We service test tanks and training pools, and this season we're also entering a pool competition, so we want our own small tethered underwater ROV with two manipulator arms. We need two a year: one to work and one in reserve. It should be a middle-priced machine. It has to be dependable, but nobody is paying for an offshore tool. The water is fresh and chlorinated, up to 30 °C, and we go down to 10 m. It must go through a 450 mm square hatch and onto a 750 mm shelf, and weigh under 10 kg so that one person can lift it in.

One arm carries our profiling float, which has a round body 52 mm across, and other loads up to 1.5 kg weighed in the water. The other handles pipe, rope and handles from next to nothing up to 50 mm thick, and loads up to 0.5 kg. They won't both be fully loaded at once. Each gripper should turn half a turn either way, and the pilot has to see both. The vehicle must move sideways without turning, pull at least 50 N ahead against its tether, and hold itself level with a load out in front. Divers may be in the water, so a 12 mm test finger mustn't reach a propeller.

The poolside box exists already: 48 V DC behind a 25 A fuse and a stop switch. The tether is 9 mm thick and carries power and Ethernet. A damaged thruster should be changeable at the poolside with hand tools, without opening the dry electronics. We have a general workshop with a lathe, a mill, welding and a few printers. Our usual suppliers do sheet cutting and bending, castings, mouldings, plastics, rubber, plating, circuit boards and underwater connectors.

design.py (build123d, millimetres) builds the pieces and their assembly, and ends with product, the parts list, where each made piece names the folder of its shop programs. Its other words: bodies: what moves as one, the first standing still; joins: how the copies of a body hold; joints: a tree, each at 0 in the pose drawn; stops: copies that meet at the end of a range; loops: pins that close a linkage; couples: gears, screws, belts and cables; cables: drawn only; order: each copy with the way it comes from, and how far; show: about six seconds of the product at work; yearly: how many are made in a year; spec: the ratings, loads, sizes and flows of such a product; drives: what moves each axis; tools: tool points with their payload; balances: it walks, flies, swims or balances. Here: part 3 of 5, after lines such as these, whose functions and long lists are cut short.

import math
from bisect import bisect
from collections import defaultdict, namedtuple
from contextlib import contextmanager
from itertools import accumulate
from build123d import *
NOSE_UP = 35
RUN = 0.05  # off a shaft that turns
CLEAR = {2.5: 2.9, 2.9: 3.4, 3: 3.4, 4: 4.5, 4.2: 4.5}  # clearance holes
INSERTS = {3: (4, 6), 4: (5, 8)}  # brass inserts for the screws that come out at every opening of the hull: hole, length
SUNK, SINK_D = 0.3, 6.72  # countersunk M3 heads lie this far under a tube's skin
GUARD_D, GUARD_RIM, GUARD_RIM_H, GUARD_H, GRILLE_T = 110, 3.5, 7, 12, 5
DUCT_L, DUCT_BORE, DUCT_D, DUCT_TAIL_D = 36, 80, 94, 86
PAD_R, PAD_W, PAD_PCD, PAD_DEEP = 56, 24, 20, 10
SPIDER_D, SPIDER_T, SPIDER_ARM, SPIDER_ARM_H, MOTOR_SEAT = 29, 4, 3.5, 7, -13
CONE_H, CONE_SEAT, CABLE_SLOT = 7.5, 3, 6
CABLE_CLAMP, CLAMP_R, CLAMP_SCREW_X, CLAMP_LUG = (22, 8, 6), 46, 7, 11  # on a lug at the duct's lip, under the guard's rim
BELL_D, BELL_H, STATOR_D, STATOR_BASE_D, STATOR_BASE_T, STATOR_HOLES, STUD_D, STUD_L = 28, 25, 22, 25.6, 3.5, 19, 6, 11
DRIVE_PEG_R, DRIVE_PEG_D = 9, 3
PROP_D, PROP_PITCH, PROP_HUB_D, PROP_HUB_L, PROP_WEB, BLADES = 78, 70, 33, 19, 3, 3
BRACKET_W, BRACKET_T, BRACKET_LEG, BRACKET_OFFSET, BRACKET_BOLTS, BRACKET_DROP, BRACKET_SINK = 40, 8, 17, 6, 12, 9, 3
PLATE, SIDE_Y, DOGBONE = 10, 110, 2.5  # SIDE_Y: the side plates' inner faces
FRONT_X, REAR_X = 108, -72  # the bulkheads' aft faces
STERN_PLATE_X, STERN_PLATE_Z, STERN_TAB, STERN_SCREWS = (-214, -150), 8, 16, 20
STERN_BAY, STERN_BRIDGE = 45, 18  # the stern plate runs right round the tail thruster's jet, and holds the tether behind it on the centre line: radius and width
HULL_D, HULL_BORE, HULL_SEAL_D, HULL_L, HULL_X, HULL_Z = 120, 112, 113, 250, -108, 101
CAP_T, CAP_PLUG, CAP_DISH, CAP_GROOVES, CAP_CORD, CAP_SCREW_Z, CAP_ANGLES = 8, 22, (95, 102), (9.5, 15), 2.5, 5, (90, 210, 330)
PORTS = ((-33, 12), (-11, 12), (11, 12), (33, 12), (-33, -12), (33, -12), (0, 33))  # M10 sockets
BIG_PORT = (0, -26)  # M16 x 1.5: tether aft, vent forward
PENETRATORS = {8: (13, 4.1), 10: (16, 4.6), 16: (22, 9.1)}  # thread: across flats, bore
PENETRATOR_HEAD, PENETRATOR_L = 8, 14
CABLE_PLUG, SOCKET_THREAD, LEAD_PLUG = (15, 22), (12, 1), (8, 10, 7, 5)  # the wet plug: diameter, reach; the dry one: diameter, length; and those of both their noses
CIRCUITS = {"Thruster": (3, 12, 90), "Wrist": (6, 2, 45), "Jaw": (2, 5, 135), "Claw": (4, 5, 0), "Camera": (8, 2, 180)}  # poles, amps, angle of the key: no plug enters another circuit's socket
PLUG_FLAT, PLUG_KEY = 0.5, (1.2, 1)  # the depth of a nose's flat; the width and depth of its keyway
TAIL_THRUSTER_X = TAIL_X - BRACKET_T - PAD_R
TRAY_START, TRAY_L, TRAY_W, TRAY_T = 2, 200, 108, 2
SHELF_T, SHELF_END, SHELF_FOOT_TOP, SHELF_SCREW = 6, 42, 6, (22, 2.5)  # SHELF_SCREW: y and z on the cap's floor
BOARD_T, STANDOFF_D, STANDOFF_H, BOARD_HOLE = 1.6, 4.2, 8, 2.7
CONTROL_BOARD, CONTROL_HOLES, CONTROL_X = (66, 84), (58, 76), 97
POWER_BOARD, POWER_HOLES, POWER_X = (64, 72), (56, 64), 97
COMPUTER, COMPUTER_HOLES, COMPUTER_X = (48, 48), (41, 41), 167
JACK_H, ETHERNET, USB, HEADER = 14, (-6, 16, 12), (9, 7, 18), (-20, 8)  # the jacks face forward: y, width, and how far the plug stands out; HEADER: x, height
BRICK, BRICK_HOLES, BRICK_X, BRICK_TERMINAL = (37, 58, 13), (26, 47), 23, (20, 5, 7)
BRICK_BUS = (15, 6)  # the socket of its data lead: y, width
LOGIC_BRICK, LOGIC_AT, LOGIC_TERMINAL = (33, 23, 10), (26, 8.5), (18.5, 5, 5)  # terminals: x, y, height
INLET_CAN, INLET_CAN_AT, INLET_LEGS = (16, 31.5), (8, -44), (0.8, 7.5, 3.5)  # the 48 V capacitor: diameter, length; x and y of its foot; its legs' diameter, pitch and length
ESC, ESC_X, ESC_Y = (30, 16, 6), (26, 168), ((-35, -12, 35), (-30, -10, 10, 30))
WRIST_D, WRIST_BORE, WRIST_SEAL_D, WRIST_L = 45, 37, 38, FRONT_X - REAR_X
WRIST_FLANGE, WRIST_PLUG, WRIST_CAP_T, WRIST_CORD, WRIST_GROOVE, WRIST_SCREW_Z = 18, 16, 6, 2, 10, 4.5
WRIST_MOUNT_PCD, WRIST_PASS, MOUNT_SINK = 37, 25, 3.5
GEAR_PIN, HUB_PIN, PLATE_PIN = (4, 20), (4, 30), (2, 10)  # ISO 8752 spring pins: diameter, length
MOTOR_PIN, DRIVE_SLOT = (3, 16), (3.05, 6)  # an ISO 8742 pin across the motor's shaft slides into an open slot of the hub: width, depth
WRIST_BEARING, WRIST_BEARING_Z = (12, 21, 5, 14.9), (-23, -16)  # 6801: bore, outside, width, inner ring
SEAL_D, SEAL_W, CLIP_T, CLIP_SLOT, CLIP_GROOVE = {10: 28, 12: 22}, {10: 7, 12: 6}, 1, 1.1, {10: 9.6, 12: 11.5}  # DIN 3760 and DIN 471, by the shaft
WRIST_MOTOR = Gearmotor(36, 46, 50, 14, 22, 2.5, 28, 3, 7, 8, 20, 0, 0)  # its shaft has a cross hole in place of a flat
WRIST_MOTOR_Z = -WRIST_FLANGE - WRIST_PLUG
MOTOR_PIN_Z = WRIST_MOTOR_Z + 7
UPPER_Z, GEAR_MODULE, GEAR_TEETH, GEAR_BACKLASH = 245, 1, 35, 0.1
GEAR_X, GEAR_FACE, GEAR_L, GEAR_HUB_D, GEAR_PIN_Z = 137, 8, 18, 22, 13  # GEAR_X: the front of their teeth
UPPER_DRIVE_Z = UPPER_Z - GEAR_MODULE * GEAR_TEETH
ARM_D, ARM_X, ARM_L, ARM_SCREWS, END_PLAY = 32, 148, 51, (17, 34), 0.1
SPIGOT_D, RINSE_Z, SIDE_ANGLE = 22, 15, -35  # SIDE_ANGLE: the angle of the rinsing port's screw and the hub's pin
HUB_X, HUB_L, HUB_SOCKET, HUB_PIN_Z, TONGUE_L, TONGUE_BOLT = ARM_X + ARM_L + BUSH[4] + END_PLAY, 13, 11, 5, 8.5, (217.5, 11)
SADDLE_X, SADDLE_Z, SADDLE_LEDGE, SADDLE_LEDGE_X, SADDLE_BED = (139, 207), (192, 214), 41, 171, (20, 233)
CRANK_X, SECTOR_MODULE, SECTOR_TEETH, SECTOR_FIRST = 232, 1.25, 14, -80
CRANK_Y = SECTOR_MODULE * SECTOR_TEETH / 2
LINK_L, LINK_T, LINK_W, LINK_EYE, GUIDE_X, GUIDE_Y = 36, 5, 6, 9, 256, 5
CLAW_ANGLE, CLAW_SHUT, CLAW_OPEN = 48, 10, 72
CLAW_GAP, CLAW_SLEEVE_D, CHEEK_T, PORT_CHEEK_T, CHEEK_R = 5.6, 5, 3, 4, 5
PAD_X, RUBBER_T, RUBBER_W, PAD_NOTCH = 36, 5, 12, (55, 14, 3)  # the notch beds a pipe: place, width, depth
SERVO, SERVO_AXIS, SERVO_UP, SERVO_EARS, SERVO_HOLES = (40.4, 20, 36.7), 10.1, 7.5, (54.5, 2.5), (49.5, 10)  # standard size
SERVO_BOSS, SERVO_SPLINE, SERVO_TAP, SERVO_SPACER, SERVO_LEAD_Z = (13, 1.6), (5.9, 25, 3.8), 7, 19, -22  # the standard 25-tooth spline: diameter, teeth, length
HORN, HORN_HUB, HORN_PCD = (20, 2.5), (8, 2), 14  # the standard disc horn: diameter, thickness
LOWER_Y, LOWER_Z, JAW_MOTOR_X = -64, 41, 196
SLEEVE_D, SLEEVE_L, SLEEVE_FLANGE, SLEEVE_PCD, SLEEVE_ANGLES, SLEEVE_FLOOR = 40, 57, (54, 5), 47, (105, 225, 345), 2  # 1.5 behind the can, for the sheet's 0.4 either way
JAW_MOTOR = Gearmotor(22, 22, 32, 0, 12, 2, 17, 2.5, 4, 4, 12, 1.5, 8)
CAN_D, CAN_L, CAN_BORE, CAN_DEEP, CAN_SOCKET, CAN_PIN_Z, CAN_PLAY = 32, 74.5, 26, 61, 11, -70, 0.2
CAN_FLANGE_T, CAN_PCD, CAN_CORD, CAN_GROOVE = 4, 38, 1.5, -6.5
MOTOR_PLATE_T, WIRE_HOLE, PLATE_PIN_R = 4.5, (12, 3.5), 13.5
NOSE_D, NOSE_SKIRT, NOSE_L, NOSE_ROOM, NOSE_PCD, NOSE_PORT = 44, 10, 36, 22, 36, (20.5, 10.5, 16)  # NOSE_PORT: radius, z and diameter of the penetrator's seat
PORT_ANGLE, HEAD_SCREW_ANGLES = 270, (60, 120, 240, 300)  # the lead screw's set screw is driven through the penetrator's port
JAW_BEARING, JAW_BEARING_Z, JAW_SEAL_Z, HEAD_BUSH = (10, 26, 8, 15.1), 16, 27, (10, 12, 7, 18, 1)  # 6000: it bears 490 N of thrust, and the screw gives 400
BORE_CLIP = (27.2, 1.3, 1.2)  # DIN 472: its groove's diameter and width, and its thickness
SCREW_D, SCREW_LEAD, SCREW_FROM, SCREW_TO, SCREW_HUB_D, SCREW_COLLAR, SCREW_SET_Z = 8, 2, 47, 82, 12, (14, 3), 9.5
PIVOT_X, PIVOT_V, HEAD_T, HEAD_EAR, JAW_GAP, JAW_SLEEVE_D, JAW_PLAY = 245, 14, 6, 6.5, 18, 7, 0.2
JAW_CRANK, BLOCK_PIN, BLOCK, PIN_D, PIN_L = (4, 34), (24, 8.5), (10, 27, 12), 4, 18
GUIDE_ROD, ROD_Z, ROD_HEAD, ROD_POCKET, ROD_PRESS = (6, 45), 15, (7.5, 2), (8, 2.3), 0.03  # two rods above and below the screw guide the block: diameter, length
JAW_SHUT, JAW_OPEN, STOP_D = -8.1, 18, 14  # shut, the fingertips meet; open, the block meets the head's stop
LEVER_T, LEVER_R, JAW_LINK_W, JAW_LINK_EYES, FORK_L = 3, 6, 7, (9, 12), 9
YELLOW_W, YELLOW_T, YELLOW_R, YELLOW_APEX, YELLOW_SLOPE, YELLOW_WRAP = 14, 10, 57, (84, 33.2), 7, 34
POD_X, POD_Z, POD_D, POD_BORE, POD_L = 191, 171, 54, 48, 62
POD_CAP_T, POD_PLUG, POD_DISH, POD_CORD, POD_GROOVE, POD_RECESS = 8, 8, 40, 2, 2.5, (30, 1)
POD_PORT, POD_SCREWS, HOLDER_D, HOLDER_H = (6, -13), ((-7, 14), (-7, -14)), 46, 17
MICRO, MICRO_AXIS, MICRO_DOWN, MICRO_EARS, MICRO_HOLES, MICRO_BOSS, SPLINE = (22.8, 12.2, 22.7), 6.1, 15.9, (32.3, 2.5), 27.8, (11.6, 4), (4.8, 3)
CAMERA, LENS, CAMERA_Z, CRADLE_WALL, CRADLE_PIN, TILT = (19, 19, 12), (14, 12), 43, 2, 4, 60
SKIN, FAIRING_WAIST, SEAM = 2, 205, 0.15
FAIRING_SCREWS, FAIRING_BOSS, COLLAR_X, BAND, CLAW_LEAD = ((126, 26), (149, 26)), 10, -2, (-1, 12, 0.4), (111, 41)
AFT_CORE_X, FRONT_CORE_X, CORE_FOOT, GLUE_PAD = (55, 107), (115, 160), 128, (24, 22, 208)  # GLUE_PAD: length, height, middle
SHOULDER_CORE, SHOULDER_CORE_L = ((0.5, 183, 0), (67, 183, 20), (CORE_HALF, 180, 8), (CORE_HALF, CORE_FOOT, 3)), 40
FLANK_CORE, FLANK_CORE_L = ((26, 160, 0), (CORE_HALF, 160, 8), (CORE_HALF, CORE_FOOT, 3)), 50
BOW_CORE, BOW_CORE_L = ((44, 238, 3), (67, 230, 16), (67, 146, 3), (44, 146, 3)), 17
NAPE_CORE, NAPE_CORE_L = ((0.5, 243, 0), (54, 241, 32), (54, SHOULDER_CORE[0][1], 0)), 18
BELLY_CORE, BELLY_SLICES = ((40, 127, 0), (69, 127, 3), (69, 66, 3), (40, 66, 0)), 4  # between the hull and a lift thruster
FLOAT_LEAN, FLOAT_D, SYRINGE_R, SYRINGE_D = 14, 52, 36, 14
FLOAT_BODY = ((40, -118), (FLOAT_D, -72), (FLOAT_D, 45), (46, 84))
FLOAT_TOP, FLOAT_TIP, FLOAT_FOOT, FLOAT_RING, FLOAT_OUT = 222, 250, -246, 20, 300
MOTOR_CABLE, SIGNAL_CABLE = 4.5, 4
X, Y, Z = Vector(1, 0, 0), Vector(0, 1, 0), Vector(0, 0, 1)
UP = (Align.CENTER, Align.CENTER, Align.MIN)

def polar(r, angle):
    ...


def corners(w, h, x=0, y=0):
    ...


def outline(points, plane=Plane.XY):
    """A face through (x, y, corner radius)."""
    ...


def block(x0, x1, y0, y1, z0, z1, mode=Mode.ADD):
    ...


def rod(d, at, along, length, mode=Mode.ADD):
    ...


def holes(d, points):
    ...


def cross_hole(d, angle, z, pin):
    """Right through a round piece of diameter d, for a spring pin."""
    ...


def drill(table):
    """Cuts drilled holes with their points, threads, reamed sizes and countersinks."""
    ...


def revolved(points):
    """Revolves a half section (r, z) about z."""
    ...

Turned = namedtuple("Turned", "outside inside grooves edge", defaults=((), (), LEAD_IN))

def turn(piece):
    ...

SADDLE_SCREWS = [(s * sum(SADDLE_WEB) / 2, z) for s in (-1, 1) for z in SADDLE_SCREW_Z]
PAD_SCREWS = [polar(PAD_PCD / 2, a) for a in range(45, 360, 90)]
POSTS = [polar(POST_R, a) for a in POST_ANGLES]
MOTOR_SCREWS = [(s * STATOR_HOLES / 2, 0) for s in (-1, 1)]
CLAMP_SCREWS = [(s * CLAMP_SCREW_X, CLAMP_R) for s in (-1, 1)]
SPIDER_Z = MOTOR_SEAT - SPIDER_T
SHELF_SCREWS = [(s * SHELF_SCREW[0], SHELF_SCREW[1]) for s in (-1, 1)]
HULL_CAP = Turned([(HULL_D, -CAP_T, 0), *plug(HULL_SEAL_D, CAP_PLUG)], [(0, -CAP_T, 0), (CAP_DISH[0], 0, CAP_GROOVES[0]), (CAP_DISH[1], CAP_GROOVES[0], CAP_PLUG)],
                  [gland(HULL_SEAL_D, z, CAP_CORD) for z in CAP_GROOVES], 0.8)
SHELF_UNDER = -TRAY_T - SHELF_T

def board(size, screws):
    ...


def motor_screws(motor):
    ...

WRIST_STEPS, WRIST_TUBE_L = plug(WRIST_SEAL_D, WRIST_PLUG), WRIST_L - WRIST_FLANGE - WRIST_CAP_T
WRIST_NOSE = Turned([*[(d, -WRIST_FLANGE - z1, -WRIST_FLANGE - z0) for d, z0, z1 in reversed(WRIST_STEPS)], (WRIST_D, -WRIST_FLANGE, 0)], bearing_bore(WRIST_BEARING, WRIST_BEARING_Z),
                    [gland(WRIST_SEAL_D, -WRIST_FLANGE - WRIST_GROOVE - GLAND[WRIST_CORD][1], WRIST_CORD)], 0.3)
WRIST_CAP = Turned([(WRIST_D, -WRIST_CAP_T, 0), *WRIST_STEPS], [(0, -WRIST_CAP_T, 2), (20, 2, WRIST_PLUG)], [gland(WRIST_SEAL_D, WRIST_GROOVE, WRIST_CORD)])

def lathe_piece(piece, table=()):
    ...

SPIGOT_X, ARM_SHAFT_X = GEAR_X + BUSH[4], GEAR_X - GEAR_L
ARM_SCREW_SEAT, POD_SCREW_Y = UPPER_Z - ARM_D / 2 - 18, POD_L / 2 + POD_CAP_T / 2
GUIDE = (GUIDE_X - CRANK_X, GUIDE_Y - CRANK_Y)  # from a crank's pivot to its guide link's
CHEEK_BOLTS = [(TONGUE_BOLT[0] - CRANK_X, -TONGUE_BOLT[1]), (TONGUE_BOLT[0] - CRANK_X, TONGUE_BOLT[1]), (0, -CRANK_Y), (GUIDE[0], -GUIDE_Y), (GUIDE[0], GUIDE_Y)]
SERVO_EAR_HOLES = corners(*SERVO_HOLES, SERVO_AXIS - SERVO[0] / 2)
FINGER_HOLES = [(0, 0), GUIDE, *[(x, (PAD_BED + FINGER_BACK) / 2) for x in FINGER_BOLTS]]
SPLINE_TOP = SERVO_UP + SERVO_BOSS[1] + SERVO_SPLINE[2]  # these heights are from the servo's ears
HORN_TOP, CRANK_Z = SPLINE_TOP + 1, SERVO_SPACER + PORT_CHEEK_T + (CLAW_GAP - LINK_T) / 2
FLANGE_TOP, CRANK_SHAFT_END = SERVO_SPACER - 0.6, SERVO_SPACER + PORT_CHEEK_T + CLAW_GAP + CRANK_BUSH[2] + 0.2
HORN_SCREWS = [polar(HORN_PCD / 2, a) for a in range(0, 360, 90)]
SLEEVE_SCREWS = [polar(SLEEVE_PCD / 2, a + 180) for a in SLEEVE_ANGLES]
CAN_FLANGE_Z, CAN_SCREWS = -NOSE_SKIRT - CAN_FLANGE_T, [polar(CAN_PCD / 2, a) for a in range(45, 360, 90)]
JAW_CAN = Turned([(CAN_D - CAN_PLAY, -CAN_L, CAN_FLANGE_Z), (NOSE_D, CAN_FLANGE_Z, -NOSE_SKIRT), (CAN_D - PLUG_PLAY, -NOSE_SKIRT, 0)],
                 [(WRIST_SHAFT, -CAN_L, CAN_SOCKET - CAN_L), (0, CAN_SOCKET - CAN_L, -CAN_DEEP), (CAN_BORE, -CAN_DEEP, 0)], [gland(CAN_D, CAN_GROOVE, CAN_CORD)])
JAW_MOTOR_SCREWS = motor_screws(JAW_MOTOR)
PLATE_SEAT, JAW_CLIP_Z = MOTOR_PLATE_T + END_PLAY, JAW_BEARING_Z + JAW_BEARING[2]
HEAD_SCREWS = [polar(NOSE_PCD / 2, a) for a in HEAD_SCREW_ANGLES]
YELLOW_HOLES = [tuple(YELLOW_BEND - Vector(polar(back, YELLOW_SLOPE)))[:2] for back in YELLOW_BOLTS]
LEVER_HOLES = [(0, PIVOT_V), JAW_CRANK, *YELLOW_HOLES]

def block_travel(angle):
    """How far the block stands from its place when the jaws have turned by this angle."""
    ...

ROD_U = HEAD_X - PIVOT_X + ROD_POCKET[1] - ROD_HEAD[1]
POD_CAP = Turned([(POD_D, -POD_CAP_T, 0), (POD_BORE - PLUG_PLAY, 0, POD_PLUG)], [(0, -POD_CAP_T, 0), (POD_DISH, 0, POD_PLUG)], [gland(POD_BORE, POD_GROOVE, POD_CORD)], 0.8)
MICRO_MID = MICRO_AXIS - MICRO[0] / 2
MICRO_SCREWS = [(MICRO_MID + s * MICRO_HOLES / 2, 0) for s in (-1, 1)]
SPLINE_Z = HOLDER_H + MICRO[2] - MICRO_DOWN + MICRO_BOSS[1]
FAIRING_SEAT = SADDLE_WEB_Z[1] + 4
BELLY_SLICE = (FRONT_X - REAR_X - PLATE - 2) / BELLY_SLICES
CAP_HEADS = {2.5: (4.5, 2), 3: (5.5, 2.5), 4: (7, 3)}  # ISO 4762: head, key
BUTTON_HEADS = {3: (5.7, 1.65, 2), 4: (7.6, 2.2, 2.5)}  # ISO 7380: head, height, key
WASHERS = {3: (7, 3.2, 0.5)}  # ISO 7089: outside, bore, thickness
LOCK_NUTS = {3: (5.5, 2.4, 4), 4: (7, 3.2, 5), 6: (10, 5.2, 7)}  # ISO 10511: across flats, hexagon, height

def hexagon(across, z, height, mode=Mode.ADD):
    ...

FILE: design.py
def make_screw(name):
    """A standard screw by its name, such as ISO4762 M3x10."""
    standard, size = name.split()
    d, length = map(float, size.lstrip("M").split("x"))
    r = d / 2
    shank = [(r, 0.12 * d - length), (0.76 * r, -length), (0, -length)]
    with BuildPart() as screw:
        if standard == "ISO4762":
            head, key = CAP_HEADS[d]
            revolved([(0, d), (0.45 * head, d), (head / 2, 0.9 * d), (head / 2, 0), (r, 0), *shank])
            hexagon(key, 0.45 * d, d, Mode.SUBTRACT)
        elif standard == "ISO7380":
            head, high, key = BUTTON_HEADS[d]
            revolved([(0, high), (0.26 * head, high), (0.42 * head, 0.55 * high), (head / 2, 0.15 * high), (head / 2, 0), (r, 0), *shank])
            hexagon(key, 0.3 * high, high, Mode.SUBTRACT)
        elif standard == "ISO10642":
            revolved([(0, 0), (SINK_D / 2, 0), (r, r - SINK_D / 2), *shank])
            hexagon(2, -1.3, 2, Mode.SUBTRACT)
        elif standard == "ISO4026":
            revolved([(0, 0), (r, 0), *shank])
            hexagon(r, -0.9 * r, r, Mode.SUBTRACT)
        else:  # pan head, thread forming
            revolved([(0, 0.83 * d), (0.62 * d, 0.83 * d), (0.95 * d, 0.48 * d), (0.95 * d, 0), (r, 0), (r, 0.8 * d - length), (0.1 * d, -length), (0, -length)])
            for w, h in ((d, 0.25 * d), (0.25 * d, d)):
                block(-w / 2, w / 2, -h / 2, h / 2, 0.38 * d, d, Mode.SUBTRACT)
    return screw.part


def make_lock_nut(d):
    across, high, whole = LOCK_NUTS[d]
    with BuildPart() as nut:
        hexagon(across, 0, high)
        revolved([(0, high), (0.47 * across, high), (0.47 * across, whole - 0.4), (0.4 * across, whole), (0, whole)])
        rod(d, (0, 0, 0), Z, whole, Mode.SUBTRACT)
    return nut.part


def make_ring(d, bore, length, edge=0.3):
    """A bearing ring, spacer, standoff or pin."""
    return lathe_piece(Turned([(d, 0, length)], [(bore, 0, length)], edge=edge))


def make_insert(size):
    """Its knurl isn't drawn"""
    d, length = INSERTS[size]
    return lathe_piece(Turned([(d, -length, 0)], [(size, -length, 0)], edge=0))


def make_inner_ring(bearing):
    return make_ring(bearing[3], bearing[0], bearing[2])


def make_outer_ring(bearing):
    return make_ring(bearing[1], bearing[3] + 0.4, bearing[2])


def make_o_ring(bore, cord):
    with BuildPart() as ring:
        Torus((bore + cord) / 2, cord / 2)
    return ring.part


def make_lip_seal(d):
    """As fitted, with its lip on the shaft's track."""
    r, room, width = (d - RUN) / 2, (SEAL_D[d] - d + RUN) / 2, SEAL_W[d]
    case = [(0.93, 0), (1, 0.1), (1, 0.9), (0.93, 1), (0.76, 1), (0.72, 0.95), (0.72, 0.28)]
    lip = [(0.3, 0.28), (0.25, 0.42), (0.3, 0.56), (0.4, 0.62), (0.4, 0.8), (0.3, 0.95), (0.23, 0.95), (0, 0.72), (0.2, 0.28), (0.22, 0)]
    with BuildPart() as seal:
        revolved([(r + a * room, b * width) for a, b in case] + [(r + a * width, b * width) for a, b in lip])
    return seal.part


def make_circlip(d):
    inner, width, lug, gap = CLIP_GROOVE[d] / 2, 1.8, 3.3, 0.26 * d
    with BuildPart() as clip:
        with BuildSketch():
            with Locations((0, 0.2 * width)):
                Circle(inner + 0.8 * width)
            with Locations((0, -0.6 * inner)):
                Rectangle(gap + 2 * lug, inner + lug, align=(Align.CENTER, Align.MAX))
            Circle(inner + lug, mode=Mode.INTERSECT)
            Circle(inner, mode=Mode.SUBTRACT)
            Rectangle(gap, 2 * d, align=(Align.CENTER, Align.MAX), mode=Mode.SUBTRACT)
            holes(1.5, [(s * (gap + lug) / 2, -inner - 0.9) for s in (-1, 1)])
        extrude(amount=CLIP_T)
    return clip.part

def make_bore_clip():
    outer, width, lug, gap = BORE_CLIP[0] / 2, 2.8, 4.7, 5.3
    with BuildPart() as clip:
        with BuildSketch():
            Circle(outer)
            with Locations((0, -0.2 * width)):
                Circle(outer - 0.8 * width, mode=Mode.SUBTRACT)
            with Locations((0, lug - outer)):
                Rectangle(gap + 2 * lug, lug, align=(Align.CENTER, Align.MAX))
            Circle(outer, mode=Mode.INTERSECT)
            Rectangle(gap, 2 * outer, align=(Align.CENTER, Align.MAX), mode=Mode.SUBTRACT)
            holes(2, [(s * (gap + lug) / 2, 3 - outer) for s in (-1, 1)])
        extrude(amount=BORE_CLIP[2])
    return clip.part


def make_spring_pin(size):
    """Its middle is z = 0."""
    d, length = size
    with BuildPart() as pin:
        turn(Turned([(d, -length / 2, length / 2)], [(0.6 * d, -length / 2, length / 2)], edge=0.07 * d))
        block(0, d, -0.06 * d, 0.06 * d, -length, length, Mode.SUBTRACT)
    return pin.part


def make_flanged_bush(size):
    bore, d, length, flange, thick = size
    return lathe_piece(Turned([(d, thick - length, 0), (flange, 0, thick)], [(bore, thick - length, thick)], edge=0.3))


def make_gearmotor(m):
    back = -m.gearbox - m.motor
    with BuildPart() as motor:
        turn(Turned([(m.d - 0.3, back, -m.gearbox), (m.d, -m.gearbox, 0), (m.boss, 0, m.boss_h)], grooves=[(m.d - 0.8, -m.deep - 1, 0.5)], edge=0.4))
        for x, y in motor_screws(m):
            rod(m.screw, (x, y, 0), -Z, m.deep, Mode.SUBTRACT)
        rod(m.shaft + 0.2, (0, 0, -m.deep), Z, m.deep + m.boss_h, Mode.SUBTRACT)
        if m.encoder:
            rod(0.9 * m.d, (0, 0, back), -Z, m.encoder)
            block(-7.5, 7.5, -2.5, 2.5, back - m.encoder, back - m.encoder - 4.5)  # keyed six-way plug
        else:
            for s in (-1, 1):
                block(s * 7 - 0.25, s * 7 + 0.25, -1, 1, back, back - 5)  # terminals
    return motor.part


def make_gearmotor_shaft(m):
    with BuildPart() as shaft:
        turn(Turned([(m.shaft, -m.deep, m.shaft_l)], edge=0.3))
        if m.flat:
            block(m.flat, m.shaft, -m.shaft, m.shaft, m.shaft_l - m.flat_l, m.shaft_l, Mode.SUBTRACT)
        else:
            drill([cross_hole(m.shaft, 90, MOTOR_PIN_Z - WRIST_MOTOR_Z, MOTOR_PIN)])
    return shaft.part


def make_thruster_stator():
    with BuildPart() as stator:
        rod(STATOR_BASE_D, (0, 0, 0), Z, STATOR_BASE_T)
        rod(9, (0, 0, 0), Z, BELL_H - 3)  # bearing tube
        with BuildSketch(Plane.XY.offset(STATOR_BASE_T + 1)):
            Circle(STATOR_D / 2)
            with PolarLocations(0.42 * STATOR_D, 12):
                Rectangle(0.3 * STATOR_D, 1, mode=Mode.SUBTRACT)  # between twelve potted coils
        extrude(amount=BELL_H - STATOR_BASE_T - 4.5)
        rod(4.2, (0, 0, 0), Z, BELL_H, Mode.SUBTRACT)
        for x, y in MOTOR_SCREWS:
            rod(3, (x, y, 0), Z, STATOR_BASE_T, Mode.SUBTRACT)
    return stator.part


def make_thruster_rotor():
    foot, lid = STATOR_BASE_T + 0.5, BELL_H - 2.5
    with BuildPart() as rotor:
        revolved([(0, 0.5), (2, 0.5), (2, lid), (STATOR_D / 2 + 0.25, lid), (STATOR_D / 2 + 0.25, foot), (BELL_D / 2, foot), (BELL_D / 2, BELL_H - 0.6), (BELL_D / 2 - 0.6, BELL_H),
                  (STUD_D / 2, BELL_H), (STUD_D / 2, BELL_H + STUD_L - 0.6), (STUD_D / 2 - 0.6, BELL_H + STUD_L), (0, BELL_H + STUD_L)])
        for angle in range(0, 360, 60):
            rod(DRIVE_PEG_D + 0.4, (*polar(DRIVE_PEG_R, angle), lid), Z, BELL_H - lid, Mode.SUBTRACT)
    return rotor.part


def make_claw_servo():
    """Standard-size case; z = 0 is the ears' face on the side of the output."""
    mid = SERVO_AXIS - SERVO[0] / 2
    with BuildPart() as case:
        with BuildSketch(Plane.XY.offset(SERVO_UP)):
            with Locations((mid, 0)):
                RectangleRounded(*SERVO[:2], 2)
        extrude(amount=-SERVO[2])
        with BuildSketch():
            with Locations((mid, 0)):
                RectangleRounded(SERVO_EARS[0] + 2, SERVO[1], 2)
            holes(CLEAR[3], SERVO_EAR_HOLES)  # the bores of its eyelets
        extrude(amount=-SERVO_EARS[1])
        rod(SERVO_BOSS[0], (0, 0, SERVO_UP), Z, SERVO_BOSS[1])  # seal housing
        rod(SERVO_SPLINE[0] + 0.1, (0, 0, 0), Z, SPLINE_TOP, Mode.SUBTRACT)
        rod(SIGNAL_CABLE + 1, (SERVO_AXIS, 0, SERVO_LEAD_Z), X, 2)
    return case.part


def spline_face():
    """The teeth at the top of the servo's shaft."""
    d, teeth, _ = SERVO_SPLINE
    return outline([(*polar(d / 2 - 0.25 * (k % 2), k * 180 / teeth), 0) for k in range(2 * teeth)], Plane.XY.offset(SPLINE_TOP))


def make_claw_servo_shaft():
    with BuildPart() as shaft:
        rod(SERVO_SPLINE[0], (0, 0, 0), Z, SPLINE_TOP - SERVO_SPLINE[2])
        extrude(spline_face(), SERVO_SPLINE[2], -Z)
        rod(3, (0, 0, SPLINE_TOP), -Z, SERVO_TAP, Mode.SUBTRACT)
    return shaft.part


def make_servo_horn():
    disc = HORN_TOP - HORN[1]
    with BuildPart() as horn:
        turn(Turned([(HORN_HUB[0], disc - HORN_HUB[1], disc), (HORN[0], disc, HORN_TOP)], edge=0.2))
        extrude(spline_face(), SERVO_SPLINE[2], -Z, mode=Mode.SUBTRACT)
        for x, y in [(0, 0), *HORN_SCREWS]:
            rod(3.2, (x, y, disc), Z, HORN[1], Mode.SUBTRACT)
    return horn.part


def make_tilt_servo():
    top = MICRO[2] - MICRO_DOWN
    with BuildPart() as case:
        block(MICRO_AXIS - MICRO[0], MICRO_AXIS, -MICRO[1] / 2, MICRO[1] / 2, -MICRO_DOWN, top)
        with BuildSketch():
            with Locations((MICRO_MID, 0)):
                RectangleRounded(MICRO_EARS[0], MICRO[1], 1.5)
            holes(2.4, MICRO_SCREWS)
        extrude(amount=MICRO_EARS[1])
        rod(MICRO_BOSS[0], (0, 0, top), Z, MICRO_BOSS[1])
        rod(SPLINE[0] + 0.2, (0, 0, top + 2), Z, MICRO_BOSS[1], Mode.SUBTRACT)
    return case.part


def make_tilt_servo_output():
    return make_ring(SPLINE[0], 0, SPLINE[1] + 2)


def make_camera():
    """Looks along +z."""
    with BuildPart() as camera:
        Box(*CAMERA)
        fillet(camera.edges().filter_by(Axis.Z), 1.5)
        turn(Turned([(LENS[0] - 2, CAMERA[2] / 2, CAMERA[2] / 2 + 6), (LENS[0], CAMERA[2] / 2 + 6, CAMERA[2] / 2 + LENS[1])]))
    return camera.part


def make_penetrator(d, bored=True, head=PENETRATOR_HEAD):
    """Its thread points to -z. The O-ring under its head, and the potting that shuts its bore round the cable, aren't drawn"""
    across, bore = PENETRATORS[d]
    with BuildPart() as bolt:
        hexagon(across, 0, head)
        rod(d, (0, 0, 0), -Z, CAP_T)
        if bored:
            rod(across - 3, (0, 0, 0), Z, PENETRATOR_L)
            rod(bore, (0, 0, -CAP_T), Z, CAP_T + PENETRATOR_L, Mode.SUBTRACT)
    return bolt.part


def keyed_nose(circuit, z, mode=Mode.ADD):
    """What enters a socket at either end: a round nose with one flat, and a keyway at its circuit's angle."""
    (_, _, d, length), (width, deep), angle = LEAD_PLUG, PLUG_KEY, CIRCUITS[circuit][2]
    with BuildSketch(Plane.XY.offset(z)) as nose:
        Circle(d / 2)
        with Locations((0, PLUG_FLAT)):
            Rectangle(d, d, mode=Mode.INTERSECT)
        with Locations(polar(d / 2, angle)):
            Rectangle(2 * deep, width, rotation=angle, mode=Mode.SUBTRACT)
    extrude(nose.sketch, length, mode=mode)


def make_socket(circuit):
    """Sealed in itself, with contacts at both ends; its thread points to -z. Its O-rings and contacts aren't drawn"""
    with BuildPart() as body:
        add(make_penetrator(10, False))
        rod(SOCKET_THREAD[0], (0, 0, 0), Z, PENETRATOR_L)
        for z in (-CAP_T, PENETRATOR_L - LEAD_PLUG[3]):
            keyed_nose(circuit, z, Mode.SUBTRACT)
    return body.part


def make_cable_plug(circuit):
    """Its back is moulded on the cable. Its sleeve turns on it and screws on the socket; the two are drawn as one"""
    d, reach = CABLE_PLUG
    start, back = PENETRATOR_HEAD + 0.5, PENETRATOR_L + 3
    with BuildPart() as body:
        turn(Turned([(d, start, back), (d - 5, back, reach)], [(SOCKET_THREAD[0], start, PENETRATOR_L), (0, PENETRATOR_L, PENETRATOR_L + 1), (PENETRATORS[10][1], PENETRATOR_L + 1, reach)]))
        keyed_nose(circuit, PENETRATOR_L - LEAD_PLUG[3])
    return body.part


def make_lead_plug(circuit):
    with BuildPart() as body:
        rod(LEAD_PLUG[0], (0, 0, -CAP_T), -Z, LEAD_PLUG[1])
        keyed_nose(circuit, -CAP_T)
    return body.part


def converter(size, terminal, d):
    reach, apart, high = terminal
    with BuildPart() as case:
        with BuildSketch():
            RectangleRounded(*size[:2], 2)
        extrude(amount=size[2])
        for s in (-1, 1):
            rod(d, (-reach, s * apart, high), X, 2 * reach)
    return case.part


def make_converter():
    (reach, _, high), (y, width) = BRICK_TERMINAL, BRICK_BUS
    with BuildPart() as brick:
        add(converter(BRICK, BRICK_TERMINAL, 5))
        block(0, reach, -y - width / 2, -y + width / 2, high - 2, high + 2)
        for x, y in corners(*BRICK_HOLES):
            rod(3, (x, y, 0), Z, 6, Mode.SUBTRACT)
    return brick.part


def make_logic_converter():
    return converter(LOGIC_BRICK, LOGIC_TERMINAL, 2.5)


def make_inlet_capacitor():
    """Keeps the converters steady at the end of the tether; its legs point to -z."""
    (d, length), (wire, pitch, reach) = INLET_CAN, INLET_LEGS
    with BuildPart() as can:
        turn(Turned([(d, 0, length)]))
        for s in (-1, 1):
            rod(wire, (s * pitch / 2, 0, 0), -Z, reach)
    return can.part


def make_speed_controller():
    with BuildPart() as esc:
        Box(*ESC, align=UP)
        fillet(esc.edges().filter_by(Axis.X).group_by(Axis.Z)[-1], 2)
    return esc.part


def make_computer():  # it is drawn with the plugs in its jacks
    edge = COMPUTER[0] / 2
    with BuildPart() as computer:
        add(board(COMPUTER, COMPUTER_HOLES))
        block(-15, 1, -8, 8, BOARD_T, 9)  # processor under its heat sink
        block(HEADER[0] - 2.5, HEADER[0] + 2.5, -15, 15, BOARD_T, BOARD_T + HEADER[1])
        for y, width, out in (ETHERNET, USB):
            block(edge - 21, edge, -y - width / 2, -y + width / 2, BOARD_T, BOARD_T + JACK_H)
            block(edge, edge + out, -y - 0.4 * width, -y + 0.4 * width, BOARD_T + 1, BOARD_T + JACK_H - 1)
    return computer.part


def make_band():
    _, width, thick = BAND
    r = WRIST_D / 2 + SKIN
    with BuildPart() as band:
        rod(2 * (r + thick), (0, 0, 0), Z, width)
        rod(2 * r, (0, 0, 0), Z, width, Mode.SUBTRACT)
    return band.part


def make_float_body():
    with BuildPart() as body:
        revolved([(0, FLOAT_BODY[0][1]), *[(d / 2, z) for d, z in FLOAT_BODY], (0, FLOAT_BODY[-1][1])])
    return body.part


def make_float_ring():
    d = FLOAT_BODY[-1][0] - 2
    return lathe_piece(Turned([(d, 0, FLOAT_RING)], grooves=[(d - 2, z, 2) for z in (4, 9, 14)]))


def make_float_tube(d, length):
    return make_ring(d, d - 5, length)


def make_float_stack():
    with BuildPart() as stack:
        length = FLOAT_TOP - FLOAT_BODY[-1][1] - FLOAT_RING
        Box(30, 16, length, align=UP)
        for z in (25, 60):
            rod(18, (0, -13, z), Y, 26)
    return stack.part


def make_float_cone():
    r = FLOAT_BODY[-1][0] / 2 - 1.5
    with BuildPart() as cone:
        revolved([(0, 0), (r, 0), (r, 4), (3, FLOAT_TIP - FLOAT_TOP), (0, FLOAT_TIP - FLOAT_TOP)])
    return cone.part


def make_float_syringe():
    """A ballast syringe with its elbow, two clips and plunger; the float's axis is z."""
    with BuildPart() as syringe:
        rod(SYRINGE_D, (SYRINGE_R, 0, -100), Z, 135)
        rod(5, (SYRINGE_R, 0, -135), Z, 187)
        rod(7, (SYRINGE_R + 9, 0, 49), -X, 9 + SYRINGE_R - FLOAT_D / 2)
        for z in (-58, 28):
            block(FLOAT_D / 2, SYRINGE_R, -5, 5, z, z + 6)
    return syringe.part


# ================================================================ Where each piece goes, in the order of assembly
PLACES, BODIES, JOINS, STEPS = defaultdict(list), defaultdict(list), [], [[]]
JOINTS, LOOPS, COUPLES, DRIVES, CABLES = [], [], [], [], []
ORIGIN, PITCHED = (0, 0, 0), Rot(0, -NOSE_UP, 0)
POSE = Pos(0, 0, -(PITCHED * Pos(TAIL_THRUSTER_X - 2 * STERN_BAY - STERN_BRIDGE, 0, STERN_PLATE_Z)).position.Z) * PITCHED  # nose up, the stern plate's end is lowest


def in_pool(point):
    return (POSE * Pos(point)).position


def heading(way):
    return (PITCHED * Pos(way)).position


class Station:
    """The coordinates of a sub-assembly, and the body that moves with it."""

    def __init__(self, place=Location(), body="frame"):
        self.place, self.body = place, body

    def at(self, origin=ORIGIN, z=Z, x=None, body=None):
        x = x or (X if abs(Vector(z).X) < 0.9 else Y)
        return Station(self.place * Location(Plane(origin, x_dir=x, z_dir=z)), body or self.body)

    def point(self, *p):
        return (self.place * Pos(*p)).position

    def way(self, v):
        return self.point(*Vector(v)) - self.point(*ORIGIN)

    def add(self, name, spot=ORIGIN, z=Z, x=None, body=None):
        PLACES[name].append(POSE * self.at(spot, z, x).place)
        BODIES[body or self.body].append(f"{name}-{len(PLACES[name])}")
        return BODIES[body or self.body][-1]

    def step(self, copies, way, travel):
        STEPS[-1].append({"put": list(copies), **({"from": heading(self.way(way)), "travel": travel} if STEPS[-1] else {})})
        return copies

    def put(self, name, spot=ORIGIN, z=Z, x=None, way=None, travel=30, body=None, join=None):
        """Places one copy, which comes along its own axis unless another way is given."""
        copy, = self.step([self.add(name, spot, z, x, body)], way or z, travel)
        if join:
            JOINS.append([copy, *join])
        return copy

    def fasten(self, name, points, height, z=Z, body=None):
        """Screws or nuts at points (x, y) of one height."""
        length = float(name.rpartition("x")[2]) if "x" in name else 12
        return self.step([self.add(name, (x, y, height), z, body=body) for x, y in points], z, length + 2)

    def fasten_round(self, name, r, angles, heights, body=None):
        """Screws that point at the axis."""
        for angle in angles:
            self.at(ORIGIN, Vector(polar(1, angle)), Z).fasten(name, [(z, 0) for z in heights], r, body=body)

    def pin(self, size, angle, z, parts, body=None):
        """A spring pin across the axis, through a hub and its shaft."""
        copy = self.put("Spring pin {}x{}".format(*size), (0, 0, z), Vector(polar(1, angle)), Vector(polar(1, angle + 90)), travel=size[1] + 10, body=body)
        JOINS.extend([copy, part, "press"] for part in parts)

    def inserts(self, size, points, height, plate):
        """Brass inserts, set hot and flush with a plate's top."""
        JOINS.extend([copy, plate, "press"] for copy in self.fasten(f"Insert M{size}x{INSERTS[size][1]}", points, height))

    def stretch(self, name, spot):
        """A rubber ring or sleeve that is pulled over its seat."""
        STEPS[-1].append({"put": [self.add(name, spot)], "in_place": "opened"})

    @contextmanager
    def group(self, name, way, travel):
        """What is built aside, and then put in as one."""
        STEPS.append([])
        yield
        steps, first = STEPS.pop(), not any("put" in step for step in STEPS[-1])
        STEPS[-1] += [{"group": name, "steps": steps}, {"put": ["@" + name], **({} if first else {"from": heading(self.way(way)), "travel": travel})}]

    def line(self, spot, axis=Z):
        return {"at": in_pool(self.point(*spot)), "axis": heading(self.way(axis))}

    def joint(self, name, on, spot=ORIGIN, axis=Z, kind="hinge", **more):
        JOINTS.append({"name": name, "type": kind, "on": on, "moves": name, **self.line(spot, axis), **more})


def drive(joint, motor, rated, peak, speed):
    DRIVES.append({"joint": joint, "by": list(motor), "rated": rated, "peak": peak, "speed": speed})


def fit_bearing(station, name, z, way, nose, body):
    outer, inner = station.step([station.add(f"{name} outer ring", (0, 0, z)), station.add(f"{name} inner ring", (0, 0, z), body=body)], way, 60)
    JOINS.append([outer, nose, "press"])
    return inner


def fit_o_rings(station, name, piece, cord):
    for _, z, width in piece.grooves:
        station.stretch(name, (0, 0, z + width / 2))


WORLD = Station()
THRUSTERS = {}


def build_thruster(bracket, name, flow, hand, duct="Duct", outlet="Guard"):
    """A thruster on its bracket; flow is the way of its wash, in the vehicle's coordinates."""
    pod = THRUSTERS[name] = WORLD.at(bracket.point(0, 0, BRACKET_T + PAD_R), flow, bracket.way(Z).cross(flow))
    rotor, seat, end = f"{name} propeller", (0, 0, MOTOR_SEAT), DUCT_L / 2 + GUARD_H
    with bracket.group(f"{name} thruster", Z, 40):
        pod.put(duct)
        motor = pod.step([pod.add("Thruster stator", seat), pod.add("Thruster rotor", seat, body=rotor)], Z, 50)
        pod.put("Nose cone", (0, 0, SPIDER_Z), -Z, -X)
        pod.fasten("Cap screw M3x10", MOTOR_SCREWS, SPIDER_Z - CONE_SEAT, -Z)
        pod.put("Cable clamp", (0, CLAMP_R, -DUCT_L / 2), -Z)
        pod.fasten("Tapping screw 2.9x13", CLAMP_SCREWS, -DUCT_L / 2 - CABLE_CLAMP[2], -Z)
        pod.put(f"{hand} propeller", travel=40, body=rotor)
        pod.fasten("Lock nut M6", [(0, 0)], MOTOR_SEAT + BELL_H + PROP_WEB, body=rotor)
        for guard, s in (("Guard", -1), (outlet, 1)):
            pod.put(guard, (0, 0, s * end), -s * Z, -s * X, way=s * Z)
            pod.fasten("Tapping screw 2.9x19", POSTS, s * end, s * Z)
        bracket.put("Thruster bracket", way=-Z)
        pod.at((0, -PAD_R, 0), -Y).fasten("Tapping screw 2.9x13", PAD_SCREWS, BRACKET_T - BRACKET_SINK)
    pod.joint(rotor, "frame")
    drive(rotor, motor, 0.2, 0.3, 16800)  # 2800 rpm in water, 22 N at 6.3 A; 28 N at 9.4 A at full throttle


def build_wrist_drive(can, name, output):
    """Returns the two parts of its motor, and its shaft, which turns with the body of that name. The shaft is pressed by its hub through the rear bearing,
    whose inner ring stands on a sleeve; the front bearing is pressed on by both rings. The motor slides in last, so no press force passes it or the balls."""
    back, motor_face = -WRIST_FLANGE - WRIST_TUBE_L, (0, 0, WRIST_MOTOR_Z)
    with can.group(f"{name} unit", -Z, 50):
        nose = can.put("Wrist nose")
        rear = fit_bearing(can, "Wrist bearing", WRIST_BEARING_Z[0], -Z, nose, name)
        shaft = can.put(output, way=-Z, travel=85, body=name, join=(rear, "press"))
        JOINS.append([fit_bearing(can, "Wrist bearing", WRIST_BEARING_Z[1], Z, nose, name), shaft, "press"])
        can.put("Circlip 12", (0, 0, WRIST_BEARING_Z[1] + WRIST_BEARING[2]), travel=60, body=name)
        can.put("Shaft seal 12", (0, 0, WRIST_NOSE.inside[-1][1]), travel=60, join=(nose, "press"))
        with can.group(f"{name} motor", -Z, 30):
            motor = can.step([can.add("Wrist motor", motor_face), can.add("Wrist motor shaft", motor_face, body=name)], Z, 30)
            can.put("Drive pin", (0, -MOTOR_PIN[1] / 2, MOTOR_PIN_Z), Y, body=name, join=(motor[1], "press"))
        can.fasten("Sealing screw M3x40", motor_screws(WRIST_MOTOR), 0)
        fit_o_rings(can, "Wrist O-ring", WRIST_NOSE, WRIST_CORD)
        can.put("Wrist tube", (0, 0, back), way=-Z, travel=150)
        cap = can.at((0, 0, back))
        with cap.group(f"{name} cap", -Z, 30):
            cap.put("Wrist cap")
            fit_o_rings(cap, "Wrist O-ring", WRIST_CAP, WRIST_CORD)
            cap.put("Penetrator M10", (0, 0, -WRIST_CAP_T), -Z)
        can.fasten_round("Sunk screw M3x8", WRIST_D / 2 - SUNK, (0, 180), (back + WRIST_SCREW_Z, -WRIST_FLANGE - WRIST_SCREW_Z))
    can.fasten("Cap screw M3x14", [polar(WRIST_MOUNT_PCD / 2, a) for a in range(0, 360, 90)], PLATE - MOUNT_SINK)
    return motor, shaft


REAR_CAP, FRONT_CAP = WORLD.at((HULL_X, 0, HULL_Z), X, Y), WORLD.at((HULL_X + HULL_L, 0, HULL_Z), -X, -Y)
TRAY = WORLD.at((HULL_X + CAP_PLUG, 0, HULL_Z))
POWER, CONTROL = TRAY.at((POWER_X, 0, STANDOFF_H - TRAY_T)), TRAY.at((CONTROL_X, 0, -STANDOFF_H), -Z)
PROCESSOR, CONVERTER = TRAY.at((COMPUTER_X, 0, -STANDOFF_H), -Z), TRAY.at((BRICK_X, 0, SHELF_UNDER), -Z)
INLET_CAN_Z = -TRAY_T - INLET_CAN[0] / 2


FITTINGS = {REAR_CAP: ("Thruster", "Thruster", "Depth sensor", "Thruster", "Wrist", "Wrist", "Blank plug", "Tether penetrator"),
            FRONT_CAP: ("Thruster", "Thruster", "Thruster", "Thruster", "Claw", "Jaw", "Camera", "Vent plug")}


def build_cap(cap):
    cap.put("Hull cap")
    fit_o_rings(cap, "Hull O-ring", HULL_CAP, CAP_CORD)
    for name, port in zip(FITTINGS[cap], (*PORTS, BIG_PORT)):
        fitted = cap.put(f"{name} socket" if name in CIRCUITS else name, (*port, -CAP_T), -Z)
        if name in CIRCUITS:
            cap.put(f"{name} lead plug", (*port, -CAP_T), -Z, way=Z, join=(fitted, "press"))


def plug_cables():
    for cap, names in FITTINGS.items():
        cap.step([cap.add(f"{name} cable plug", (*port, -CAP_T), -Z) for name, port in zip(names, PORTS) if name in CIRCUITS], -Z, 10)


def build_hull():
    """To open it: the twelve wet plugs, the camera pod and the front cap's three screws come off, and the cap is levered out; its coiled leads let it stand
    50 off the tube while they are unplugged. The stern cover with its foam, the tail thruster's bracket and the tether's clamp come off their brass inserts.
    The rear cap's three screws come out, the top one through the hole in the tail plate, and the cap draws the tray out under that plate, which stays on."""
    hull = REAR_CAP.put("Hull tube", way=-Z, travel=HULL_L)
    with REAR_CAP.group("electronics", -Z, HULL_L):
        build_cap(REAR_CAP)
        decks = ((POWER, "Power board", POWER_HOLES), (CONTROL, "Control board", CONTROL_HOLES), (PROCESSOR, "Computer", COMPUTER_HOLES))
        TRAY.put("Heat shelf", way=X, travel=40)
        REAR_CAP.fasten("Cap screw M3x10", SHELF_SCREWS, SHELF_T)
        with TRAY.group("tray", Z, 30):
            tray = TRAY.put("Tray")
            for deck, _, screws in decks:
                JOINS.extend([copy, tray, "press"] for copy in deck.step([deck.add("Standoff", (x, y, -STANDOFF_H)) for x, y in corners(*screws)], -Z, 12))
        CONVERTER.put("Converter")
        CONVERTER.fasten("Button screw M3x12", corners(*BRICK_HOLES), SHELF_UNDER, -Z)
        for deck, name, screws in decks:
            deck.put(name)
            deck.fasten("Cap screw M2.5x8", corners(*screws), BOARD_T)
        TRAY.put("Logic converter", (*LOGIC_AT, 0), join=(tray, "glue"))  # this and the speed controllers lie on pads of heat-conducting tape
        for x, row in zip(ESC_X, ESC_Y):
            for y in row:
                TRAY.put("Speed controller", (x, y, 0), join=(tray, "glue"))
        TRAY.put("Inlet capacitor", (*INLET_CAN_AT, INLET_CAN_Z), X, way=-Z, join=(tray, "glue"))  # in a bed of silicone, with its vent free
    with FRONT_CAP.group("front cap", -Z, 40):
        build_cap(FRONT_CAP)
    REAR_CAP.fasten_round("Sunk screw M3x8", HULL_D / 2 - SUNK, CAP_ANGLES, (CAP_SCREW_Z, HULL_L - CAP_SCREW_Z))
    for s in (1, -1):
        for k in range(BELLY_SLICES):
            WORLD.put("Belly float", (FRONT_X - 1 - (k + (s > 0)) * BELLY_SLICE, 0, 0), s * X, s * Y, way=s * Y, join=(hull, "glue"))
    WORLD.put("Chin float", (FRONT_X - 1 - BELLY_SLICE, 0, 0), X, Y, way=-Z, join=(hull, "glue"))


CLAW = WORLD.at((CRANK_X, 0, UPPER_Z), -Y, X, "upper wrist")
CLAW_SERVO = CLAW.at((0, CRANK_Y, -CLAW_GAP / 2 - PORT_CHEEK_T - SERVO_SPACER), Z, Y)


def build_claw():
    gap, outside = CLAW_GAP / 2, CLAW_GAP / 2 + CHEEK_T
    lean = {s: Vector(polar(1, s * CLAW_ANGLE)) for s in (1, -1)}
    sides = ((1, "upper", "claw", "Drive crank"), (-1, "lower", "idler crank", "Idler crank"))
    output = CLAW_SERVO.at(x=lean[1].rotate(Axis.Z, -90), body="claw")
    CLAW.put("Servo cheek", (0, 0, -gap - PORT_CHEEK_T))
    CLAW_SERVO.step([CLAW_SERVO.add("Servo spacer", (x, y, 0)) for x, y in SERVO_EAR_HOLES], -Z, 15)
    with CLAW.group("claw servo", -Z, 40):
        servo = CLAW.step([CLAW_SERVO.add("Claw servo"), output.add("Claw servo shaft")], -Z, 35)
        with output.group("crank shaft", Z, 15):
            output.put("Crank shaft")
            output.put("Servo horn", way=-Z)
            output.fasten("Button screw M3x6", HORN_SCREWS, HORN_TOP - HORN[1], -Z)
    CLAW_SERVO.fasten("Cap screw M3x25", SERVO_EAR_HOLES, -SERVO_EARS[1], -Z)
    hub = CLAW.put("Claw hub", (HUB_X - CRANK_X, 0, 0), X, Z, way=-X)
    CLAW.step([CLAW.add("Claw sleeve", (x, y, -gap)) for x, y in CHEEK_BOLTS[2:]], Z, 12)
    cranks = []
    for s, side, body, name in sides:
        cranks.append(CLAW.put(name, (0, s * CRANK_Y, -s * LINK_T / 2), s * Z, lean[s], way=Z, body=body))
        CLAW.put("Guide link", (GUIDE[0], s * GUIDE_Y, -LINK_T / 2), Z, lean[s], body=f"{side} guide")
    with CLAW.group("cheek", Z, 30):
        cheek = CLAW.put("Cheek", (0, 0, gap))
        CLAW.put("Crank bush", (0, CRANK_Y, outside), join=(cheek, "press"))
    CLAW.fasten("Button screw M3x12", CHEEK_BOLTS, outside)
    output.put("Washer M3", (0, 0, CRANK_SHAFT_END))
    output.fasten("Button screw M3x25", [(0, 0)], CRANK_SHAFT_END + WASHERS[3][2])  # draws the shaft and the horn onto the spline
    for s, side, body, _ in sides:
        finger = CLAW.at(Vector(0, s * CRANK_Y) + lean[s] * LINK_L, s * Z, X, f"{side} finger")
        finger.step([finger.add("Claw sleeve", (x, y, -gap)) for x, y in FINGER_HOLES[:2]], Z, 12)
        with finger.group(f"{side} finger", X, 50):
            _, spacer, _ = [finger.put(name, (0, 0, z)) for name, z in (("Finger plate", -outside), ("Pad spacer", -gap), ("Finger plate", gap))]
            finger.fasten("Button screw M3x16", FINGER_HOLES[2:], s * outside, s * Z)
            finger.fasten("Lock nut M3", FINGER_HOLES[2:], -s * outside, -s * Z)
            finger.put("Finger pad", (0, 0, -RUBBER_W / 2), way=-Y, join=(spacer, "glue"))
        finger.fasten("Button screw M3x16", FINGER_HOLES[:2], s * outside, s * Z)
        finger.fasten("Lock nut M3", FINGER_HOLES[:2], -s * outside, -s * Z)
        CLAW.joint(body, "upper wrist", (0, s * CRANK_Y), **({"range": [CLAW_SHUT - CLAW_ANGLE, CLAW_OPEN - CLAW_ANGLE]} if s > 0 else {}))
        CLAW.joint(f"{side} guide", "upper wrist", (GUIDE[0], s * GUIDE_Y))
        finger.joint(f"{side} finger", body)
        LOOPS.append({"between": [f"{side} finger", f"{side} guide"], **finger.line(GUIDE)})
    COUPLES.append({"follows": "idler crank", "drive": "claw", "ratio": -1, "between": cranks[::-1]})
    drive("claw", servo, 0.8, 2.5, 120)  # it holds with 11 N a finger, at 0.9 A by its shunt; 35 N at its peak
    return hub


POD = WORLD.at((POD_X, POD_L / 2, POD_Z), -Y, X)


def build_camera_pod():
    POD.put("Servo cap")
    fit_o_rings(POD, "Camera O-ring", POD_CAP, POD_CORD)
    POD.put("Penetrator M8", (*POD_PORT, -POD_CAP_T), -Z)
    POD.put("Servo holder")
    POD.fasten("Cap screw M3x20", POD_SCREWS, HOLDER_H - 1)
    servo = POD.step([POD.add("Tilt servo", (0, 0, HOLDER_H)), POD.add("Tilt servo output", (0, 0, SPLINE_Z - 2), body="camera tilt")], Z, 30)
    POD.fasten("Tapping screw 2.2x9.5", MICRO_SCREWS, HOLDER_H + MICRO_EARS[1])
    cradle = POD.put("Camera cradle", body="camera tilt", join=(servo[1], "press"))
    POD.put("Camera", (0, 0, CAMERA_Z), X, body="camera tilt", join=(cradle, "glue"))
    POD.put("Camera tube", travel=POD_L + 10)
    far = POD.at((0, 0, POD_L), -Z, -X)
    with far.group("camera cap", -Z, 20):
        far.put("Camera cap")
        fit_o_rings(far, "Camera O-ring", POD_CAP, POD_CORD)
    POD.joint("camera tilt", "frame", range=[-TILT, TILT])
    drive("camera tilt", servo, 0.06, 0.18, 120)

def build_upper_arm(motor, gear_shaft):
    low, arm = WORLD.at((0, 0, UPPER_DRIVE_Z), X, Y, "upper drive"), WORLD.at((0, 0, UPPER_Z), X, -Y, "upper wrist")
    fixed = WORLD.at((0, 0, UPPER_Z), X, -Y)
    driver = low.put("Wrist gear", (0, 0, GEAR_X), -Z, way=Z, travel=40)
    low.pin(GEAR_PIN, 90, GEAR_X - GEAR_PIN_Z, (driver, gear_shaft))
    arm.joint("upper wrist", "frame", (0, 0, HUB_X), range=[-180, 180])
    low.joint("upper drive", "frame", (0, 0, GEAR_X))
    with WORLD.group("upper arm", X, 40):
        saddle = WORLD.put("Saddle")
        WORLD.put("Arm bush", (SADDLE_X[0], 0, UPPER_DRIVE_Z), -X, join=(saddle, "press"))
        with fixed.group("arm housing", Z, ARM_L + 20):
            housing = fixed.put("Arm housing", (0, 0, ARM_X))
            for z, way in ((SPIGOT_X, -Z), (ARM_X + ARM_L, Z)):
                fixed.put("Arm bush", (0, 0, z), way, join=(housing, "press"))
            fixed.fasten_round("Button screw M4x8", ARM_D / 2, [SIDE_ANGLE], [ARM_X + RINSE_Z])  # shuts the port through which the bushes are rinsed
        WORLD.fasten("Cap screw M4x25", [(ARM_X + along, 0) for along in ARM_SCREWS], ARM_SCREW_SEAT, -Z)
        with arm.group("arm shaft", -Z, 100):
            shaft = arm.put("Arm shaft", (0, 0, ARM_SHAFT_X))
            wheel = arm.put("Wrist gear", (0, 0, GEAR_X), -Z)
            arm.pin(GEAR_PIN, 90, GEAR_X - GEAR_PIN_Z, (wheel, shaft))
        with WORLD.group("camera pod", -Z, 40):
            build_camera_pod()
        WORLD.fasten("Button screw M4x25", [(POD_X, s * POD_SCREW_Y) for s in (-1, 1)], SADDLE_Z[1])
        with WORLD.group("claw", X, 30):
            hub = build_claw()
        arm.pin(HUB_PIN, SIDE_ANGLE, HUB_X + HUB_PIN_Z, (hub, shaft))
    BULKHEAD.fasten("Tapping screw 2.9x25", SADDLE_SCREWS, 0, -Z)
    COUPLES.append({"follows": "upper drive", "drive": "upper wrist", "ratio": -1, "between": [driver, wheel]})
    drive("upper wrist", motor, 3, 6, 60)


LOWER_ARM = WORLD.at((JAW_MOTOR_X, LOWER_Y, LOWER_Z), X, -Y, "lower wrist")
JAWS = WORLD.at((PIVOT_X, LOWER_Y, LOWER_Z), body="lower wrist")
JAW_TURNS = [int(-block_travel(a) / SCREW_LEAD * 360) for a in (JAW_SHUT, JAW_OPEN)]
JAW_SIDES = ((1, "port", "Yellow lever"), (-1, "starboard", "Black lever"))


def build_jaw_drive():
    """Returns the lead screw and the can. The screw is pressed by its hub through the bearing, whose inner ring stands on a sleeve; the motor slides in afterwards."""
    arm, port = LOWER_ARM, Vector(polar(1, PORT_ANGLE))
    nose = arm.put("Jaw nose")
    arm.put("Spring pin 2x10", (0, PLATE_PIN_R, PLATE_PIN[1] / 2 + 0.5), way=-Z, join=(nose, "press"))  # keys the motor's plate
    ring = fit_bearing(arm, "Jaw bearing", JAW_BEARING_Z, Z, nose, "jaw screw")
    arm.put("Bore clip 26", (0, 0, JAW_CLIP_Z))
    screw = arm.put("Lead screw", way=-Z, travel=110, body="jaw screw", join=(ring, "press"))
    arm.put("Circlip 10", (0, 0, JAW_CLIP_Z), travel=65, body="jaw screw")
    arm.put("Shaft seal 10", (0, 0, JAW_SEAL_Z), travel=60, join=(nose, "press"))
    with arm.group("jaw motor", -Z, 30):
        motor = arm.step([arm.add("Jaw motor"), arm.add("Jaw motor shaft", x=port, body="jaw screw")], Z, 30)
        plate = arm.put("Motor plate")
        arm.put("Wire sleeve", (0, -WIRE_HOLE[0], 0), join=(plate, "press"))
        arm.fasten("Cap screw M2.5x8", JAW_MOTOR_SCREWS, MOTOR_PLATE_T)
    arm.put("Set screw M3x4", port * (JAW_MOTOR.flat + 4) + Z * SCREW_SET_Z, port, body="jaw screw")
    arm.put("Penetrator M8", port * NOSE_PORT[0] + Z * NOSE_PORT[1], port)
    with arm.group("jaw can", -Z, 70):
        can = arm.put("Jaw can")
        fit_o_rings(arm, "Jaw O-ring", JAW_CAN, CAN_CORD)
    arm.fasten("Cap screw M3x10", CAN_SCREWS, CAN_FLANGE_Z, -Z)
    with arm.group("jaw head", Z, 60):
        head = JAWS.put("Jaw head")
        arm.put("Head bush", (0, 0, NOSE_L), -Z, join=(head, "press"))
        for z in (-ROD_Z, ROD_Z):
            JAWS.put("Guide rod", (ROD_U, 0, z), X, way=-X, travel=GUIDE_ROD[1] + 5, join=(head, "press"))
    arm.fasten("Button screw M3x12", HEAD_SCREWS, NOSE_L + HEAD_T)
    arm.joint("jaw screw", "lower wrist", range=JAW_TURNS, after={"float": FLOAT_OUT})
    drive("jaw screw", motor, 0.25, 0.38, 540)  # 34 N a jaw, and 52 N at the current limit; the screw locks itself
    return screw, can


def build_jaws(screw):
    """The block is started on its rods, and the motor draws it onto the screw."""
    half, reach = JAW_GAP / 2, Vector(JAW_CRANK) - Vector(BLOCK_PIN)
    middle = half + LEVER_T + YELLOW_T / 2
    with JAWS.group("jaw block", X, 50):
        nut = JAWS.put("Travelling block", (BLOCK_PIN[0], 0, 0), body="jaw block")
        for s, side, _ in JAW_SIDES:
            jaw = JAWS.at(z=s * Z)
            jaw.put("Jaw link", BLOCK_PIN, Z, reach, way=reach.normalized(), body=f"{side} link")
            jaw.put("Link pin", (*BLOCK_PIN, -PIN_L / 2), body="jaw block", join=(nut, "press"))
    JAWS.joint("jaw block", "lower wrist", (BLOCK_PIN[0], 0), X, "slide")
    COUPLES.append({"follows": "jaw block", "drive": "jaw screw", "ratio": -SCREW_LEAD / 360, "between": [nut, screw]})
    for s, side, lever in JAW_SIDES:
        jaw = JAWS.at(z=s * Z, body=f"{side} jaw")
        jaw.step([jaw.add("Jaw sleeve", (u, v, -half)) for u, v in LEVER_HOLES[:2]], Z, 25)
        with jaw.group(f"{side} jaw", Y, 60):
            jaw.put("Yellow finger", (0, 0, -middle))
            jaw.put(lever, (0, 0, -half - LEVER_T))
            jaw.step([jaw.add("Jaw sleeve", (u, v, -half)) for u, v in YELLOW_HOLES], Z, 25)
            jaw.put(lever, (0, 0, half))
            jaw.put("Yellow finger", (0, 0, middle))
            for z in (-middle, middle):
                jaw.stretch("Finger sleeve", (0, 0, z))
            jaw.fasten("Cap screw M4x50", YELLOW_HOLES, s * (half + LEVER_T + YELLOW_T), s * Z)
            jaw.fasten("Lock nut M4", YELLOW_HOLES, -s * (half + LEVER_T + YELLOW_T), -s * Z)
        jaw.fasten("Button screw M4x30", LEVER_HOLES[:2], s * (half + LEVER_T), s * Z)
        jaw.fasten("Lock nut M4", LEVER_HOLES[:2], -s * (half + LEVER_T), -s * Z)
        jaw.joint(f"{side} link", "jaw block", BLOCK_PIN)
        jaw.joint(f"{side} jaw", "lower wrist", (0, PIVOT_V))
        LOOPS.append({"between": [f"{side} jaw", f"{side} link"], **jaw.line(JAW_CRANK)})


def build_lower_arm(motor, shaft):
    sleeve = WORLD.at((FRONT_X + PLATE, LOWER_Y, LOWER_Z), X, -Y)
    sleeve.put("Arm sleeve", travel=40)
    sleeve.fasten("Tapping screw 2.9x13", SLEEVE_SCREWS, SLEEVE_FLANGE[1])
    sleeve.joint("lower wrist", "frame", range=[-180, 180], after={"float": FLOAT_OUT})
    with sleeve.group("lower gripper", Z, SLEEVE_L + 10):
        screw, can = build_jaw_drive()
        build_jaws(screw)
    LOWER_ARM.pin(HUB_PIN, 90, CAN_PIN_Z, (can, shaft))
    drive("lower wrist", motor, 3, 6, 60)


def build_fairing():
    """A half comes off sideways with its foam, once the bow thruster on that side is unbolted."""
    for s, name in ((1, "Port fairing"), (-1, "Starboard fairing")):
        with WORLD.group(name.lower(), s * Y, 90):
            shell = WORLD.put(name)
            core = WORLD.put("Front float", (FRONT_CORE_X[s < 0], 0, 0), s * X, s * Y, way=-s * Y, travel=90, join=(shell, "glue"))
            WORLD.put("Bow float", (FRONT_CORE_X[1] + BOW_CORE_L * (s < 0), 0, 0), s * X, s * Y, way=-s * Y, travel=90, join=(core, "glue"))
            core = WORLD.put("Aft float", (AFT_CORE_X[s < 0], 0, 0), s * X, s * Y, way=-s * Y, travel=90, join=(shell, "glue"))
            WORLD.put("Nape float", (AFT_CORE_X[0] - NAPE_CORE_L * (s > 0), 0, 0), s * X, s * Y, way=-s * Y, travel=90, join=(core, "glue"))
            core = WORLD.put("Shoulder float", (AFT_CORE_X[0] - SHOULDER_CORE_L * (s > 0), 0, 0), s * X, s * Y, way=-X, travel=60, join=(core, "glue"))
            WORLD.put("Flank float", (AFT_CORE_X[0] - SHOULDER_CORE_L - FLANK_CORE_L * (s > 0), 0, 0), s * X, s * Y, way=-X, join=(core, "glue"))
    WORLD.fasten("Tapping screw 2.9x13", [(x, s * y) for x, y in FAIRING_SCREWS for s in (-1, 1)], FAIRING_SEAT)
    band = WORLD.add("Steel tie", (BAND[0], 0, UPPER_DRIVE_Z), X, Y)
    STEPS[-1].append({"put": [band], "in_place": "tied"})
    JOINS.extend([band, f"{side} fairing-1", "tie"] for side in ("Port", "Starboard"))
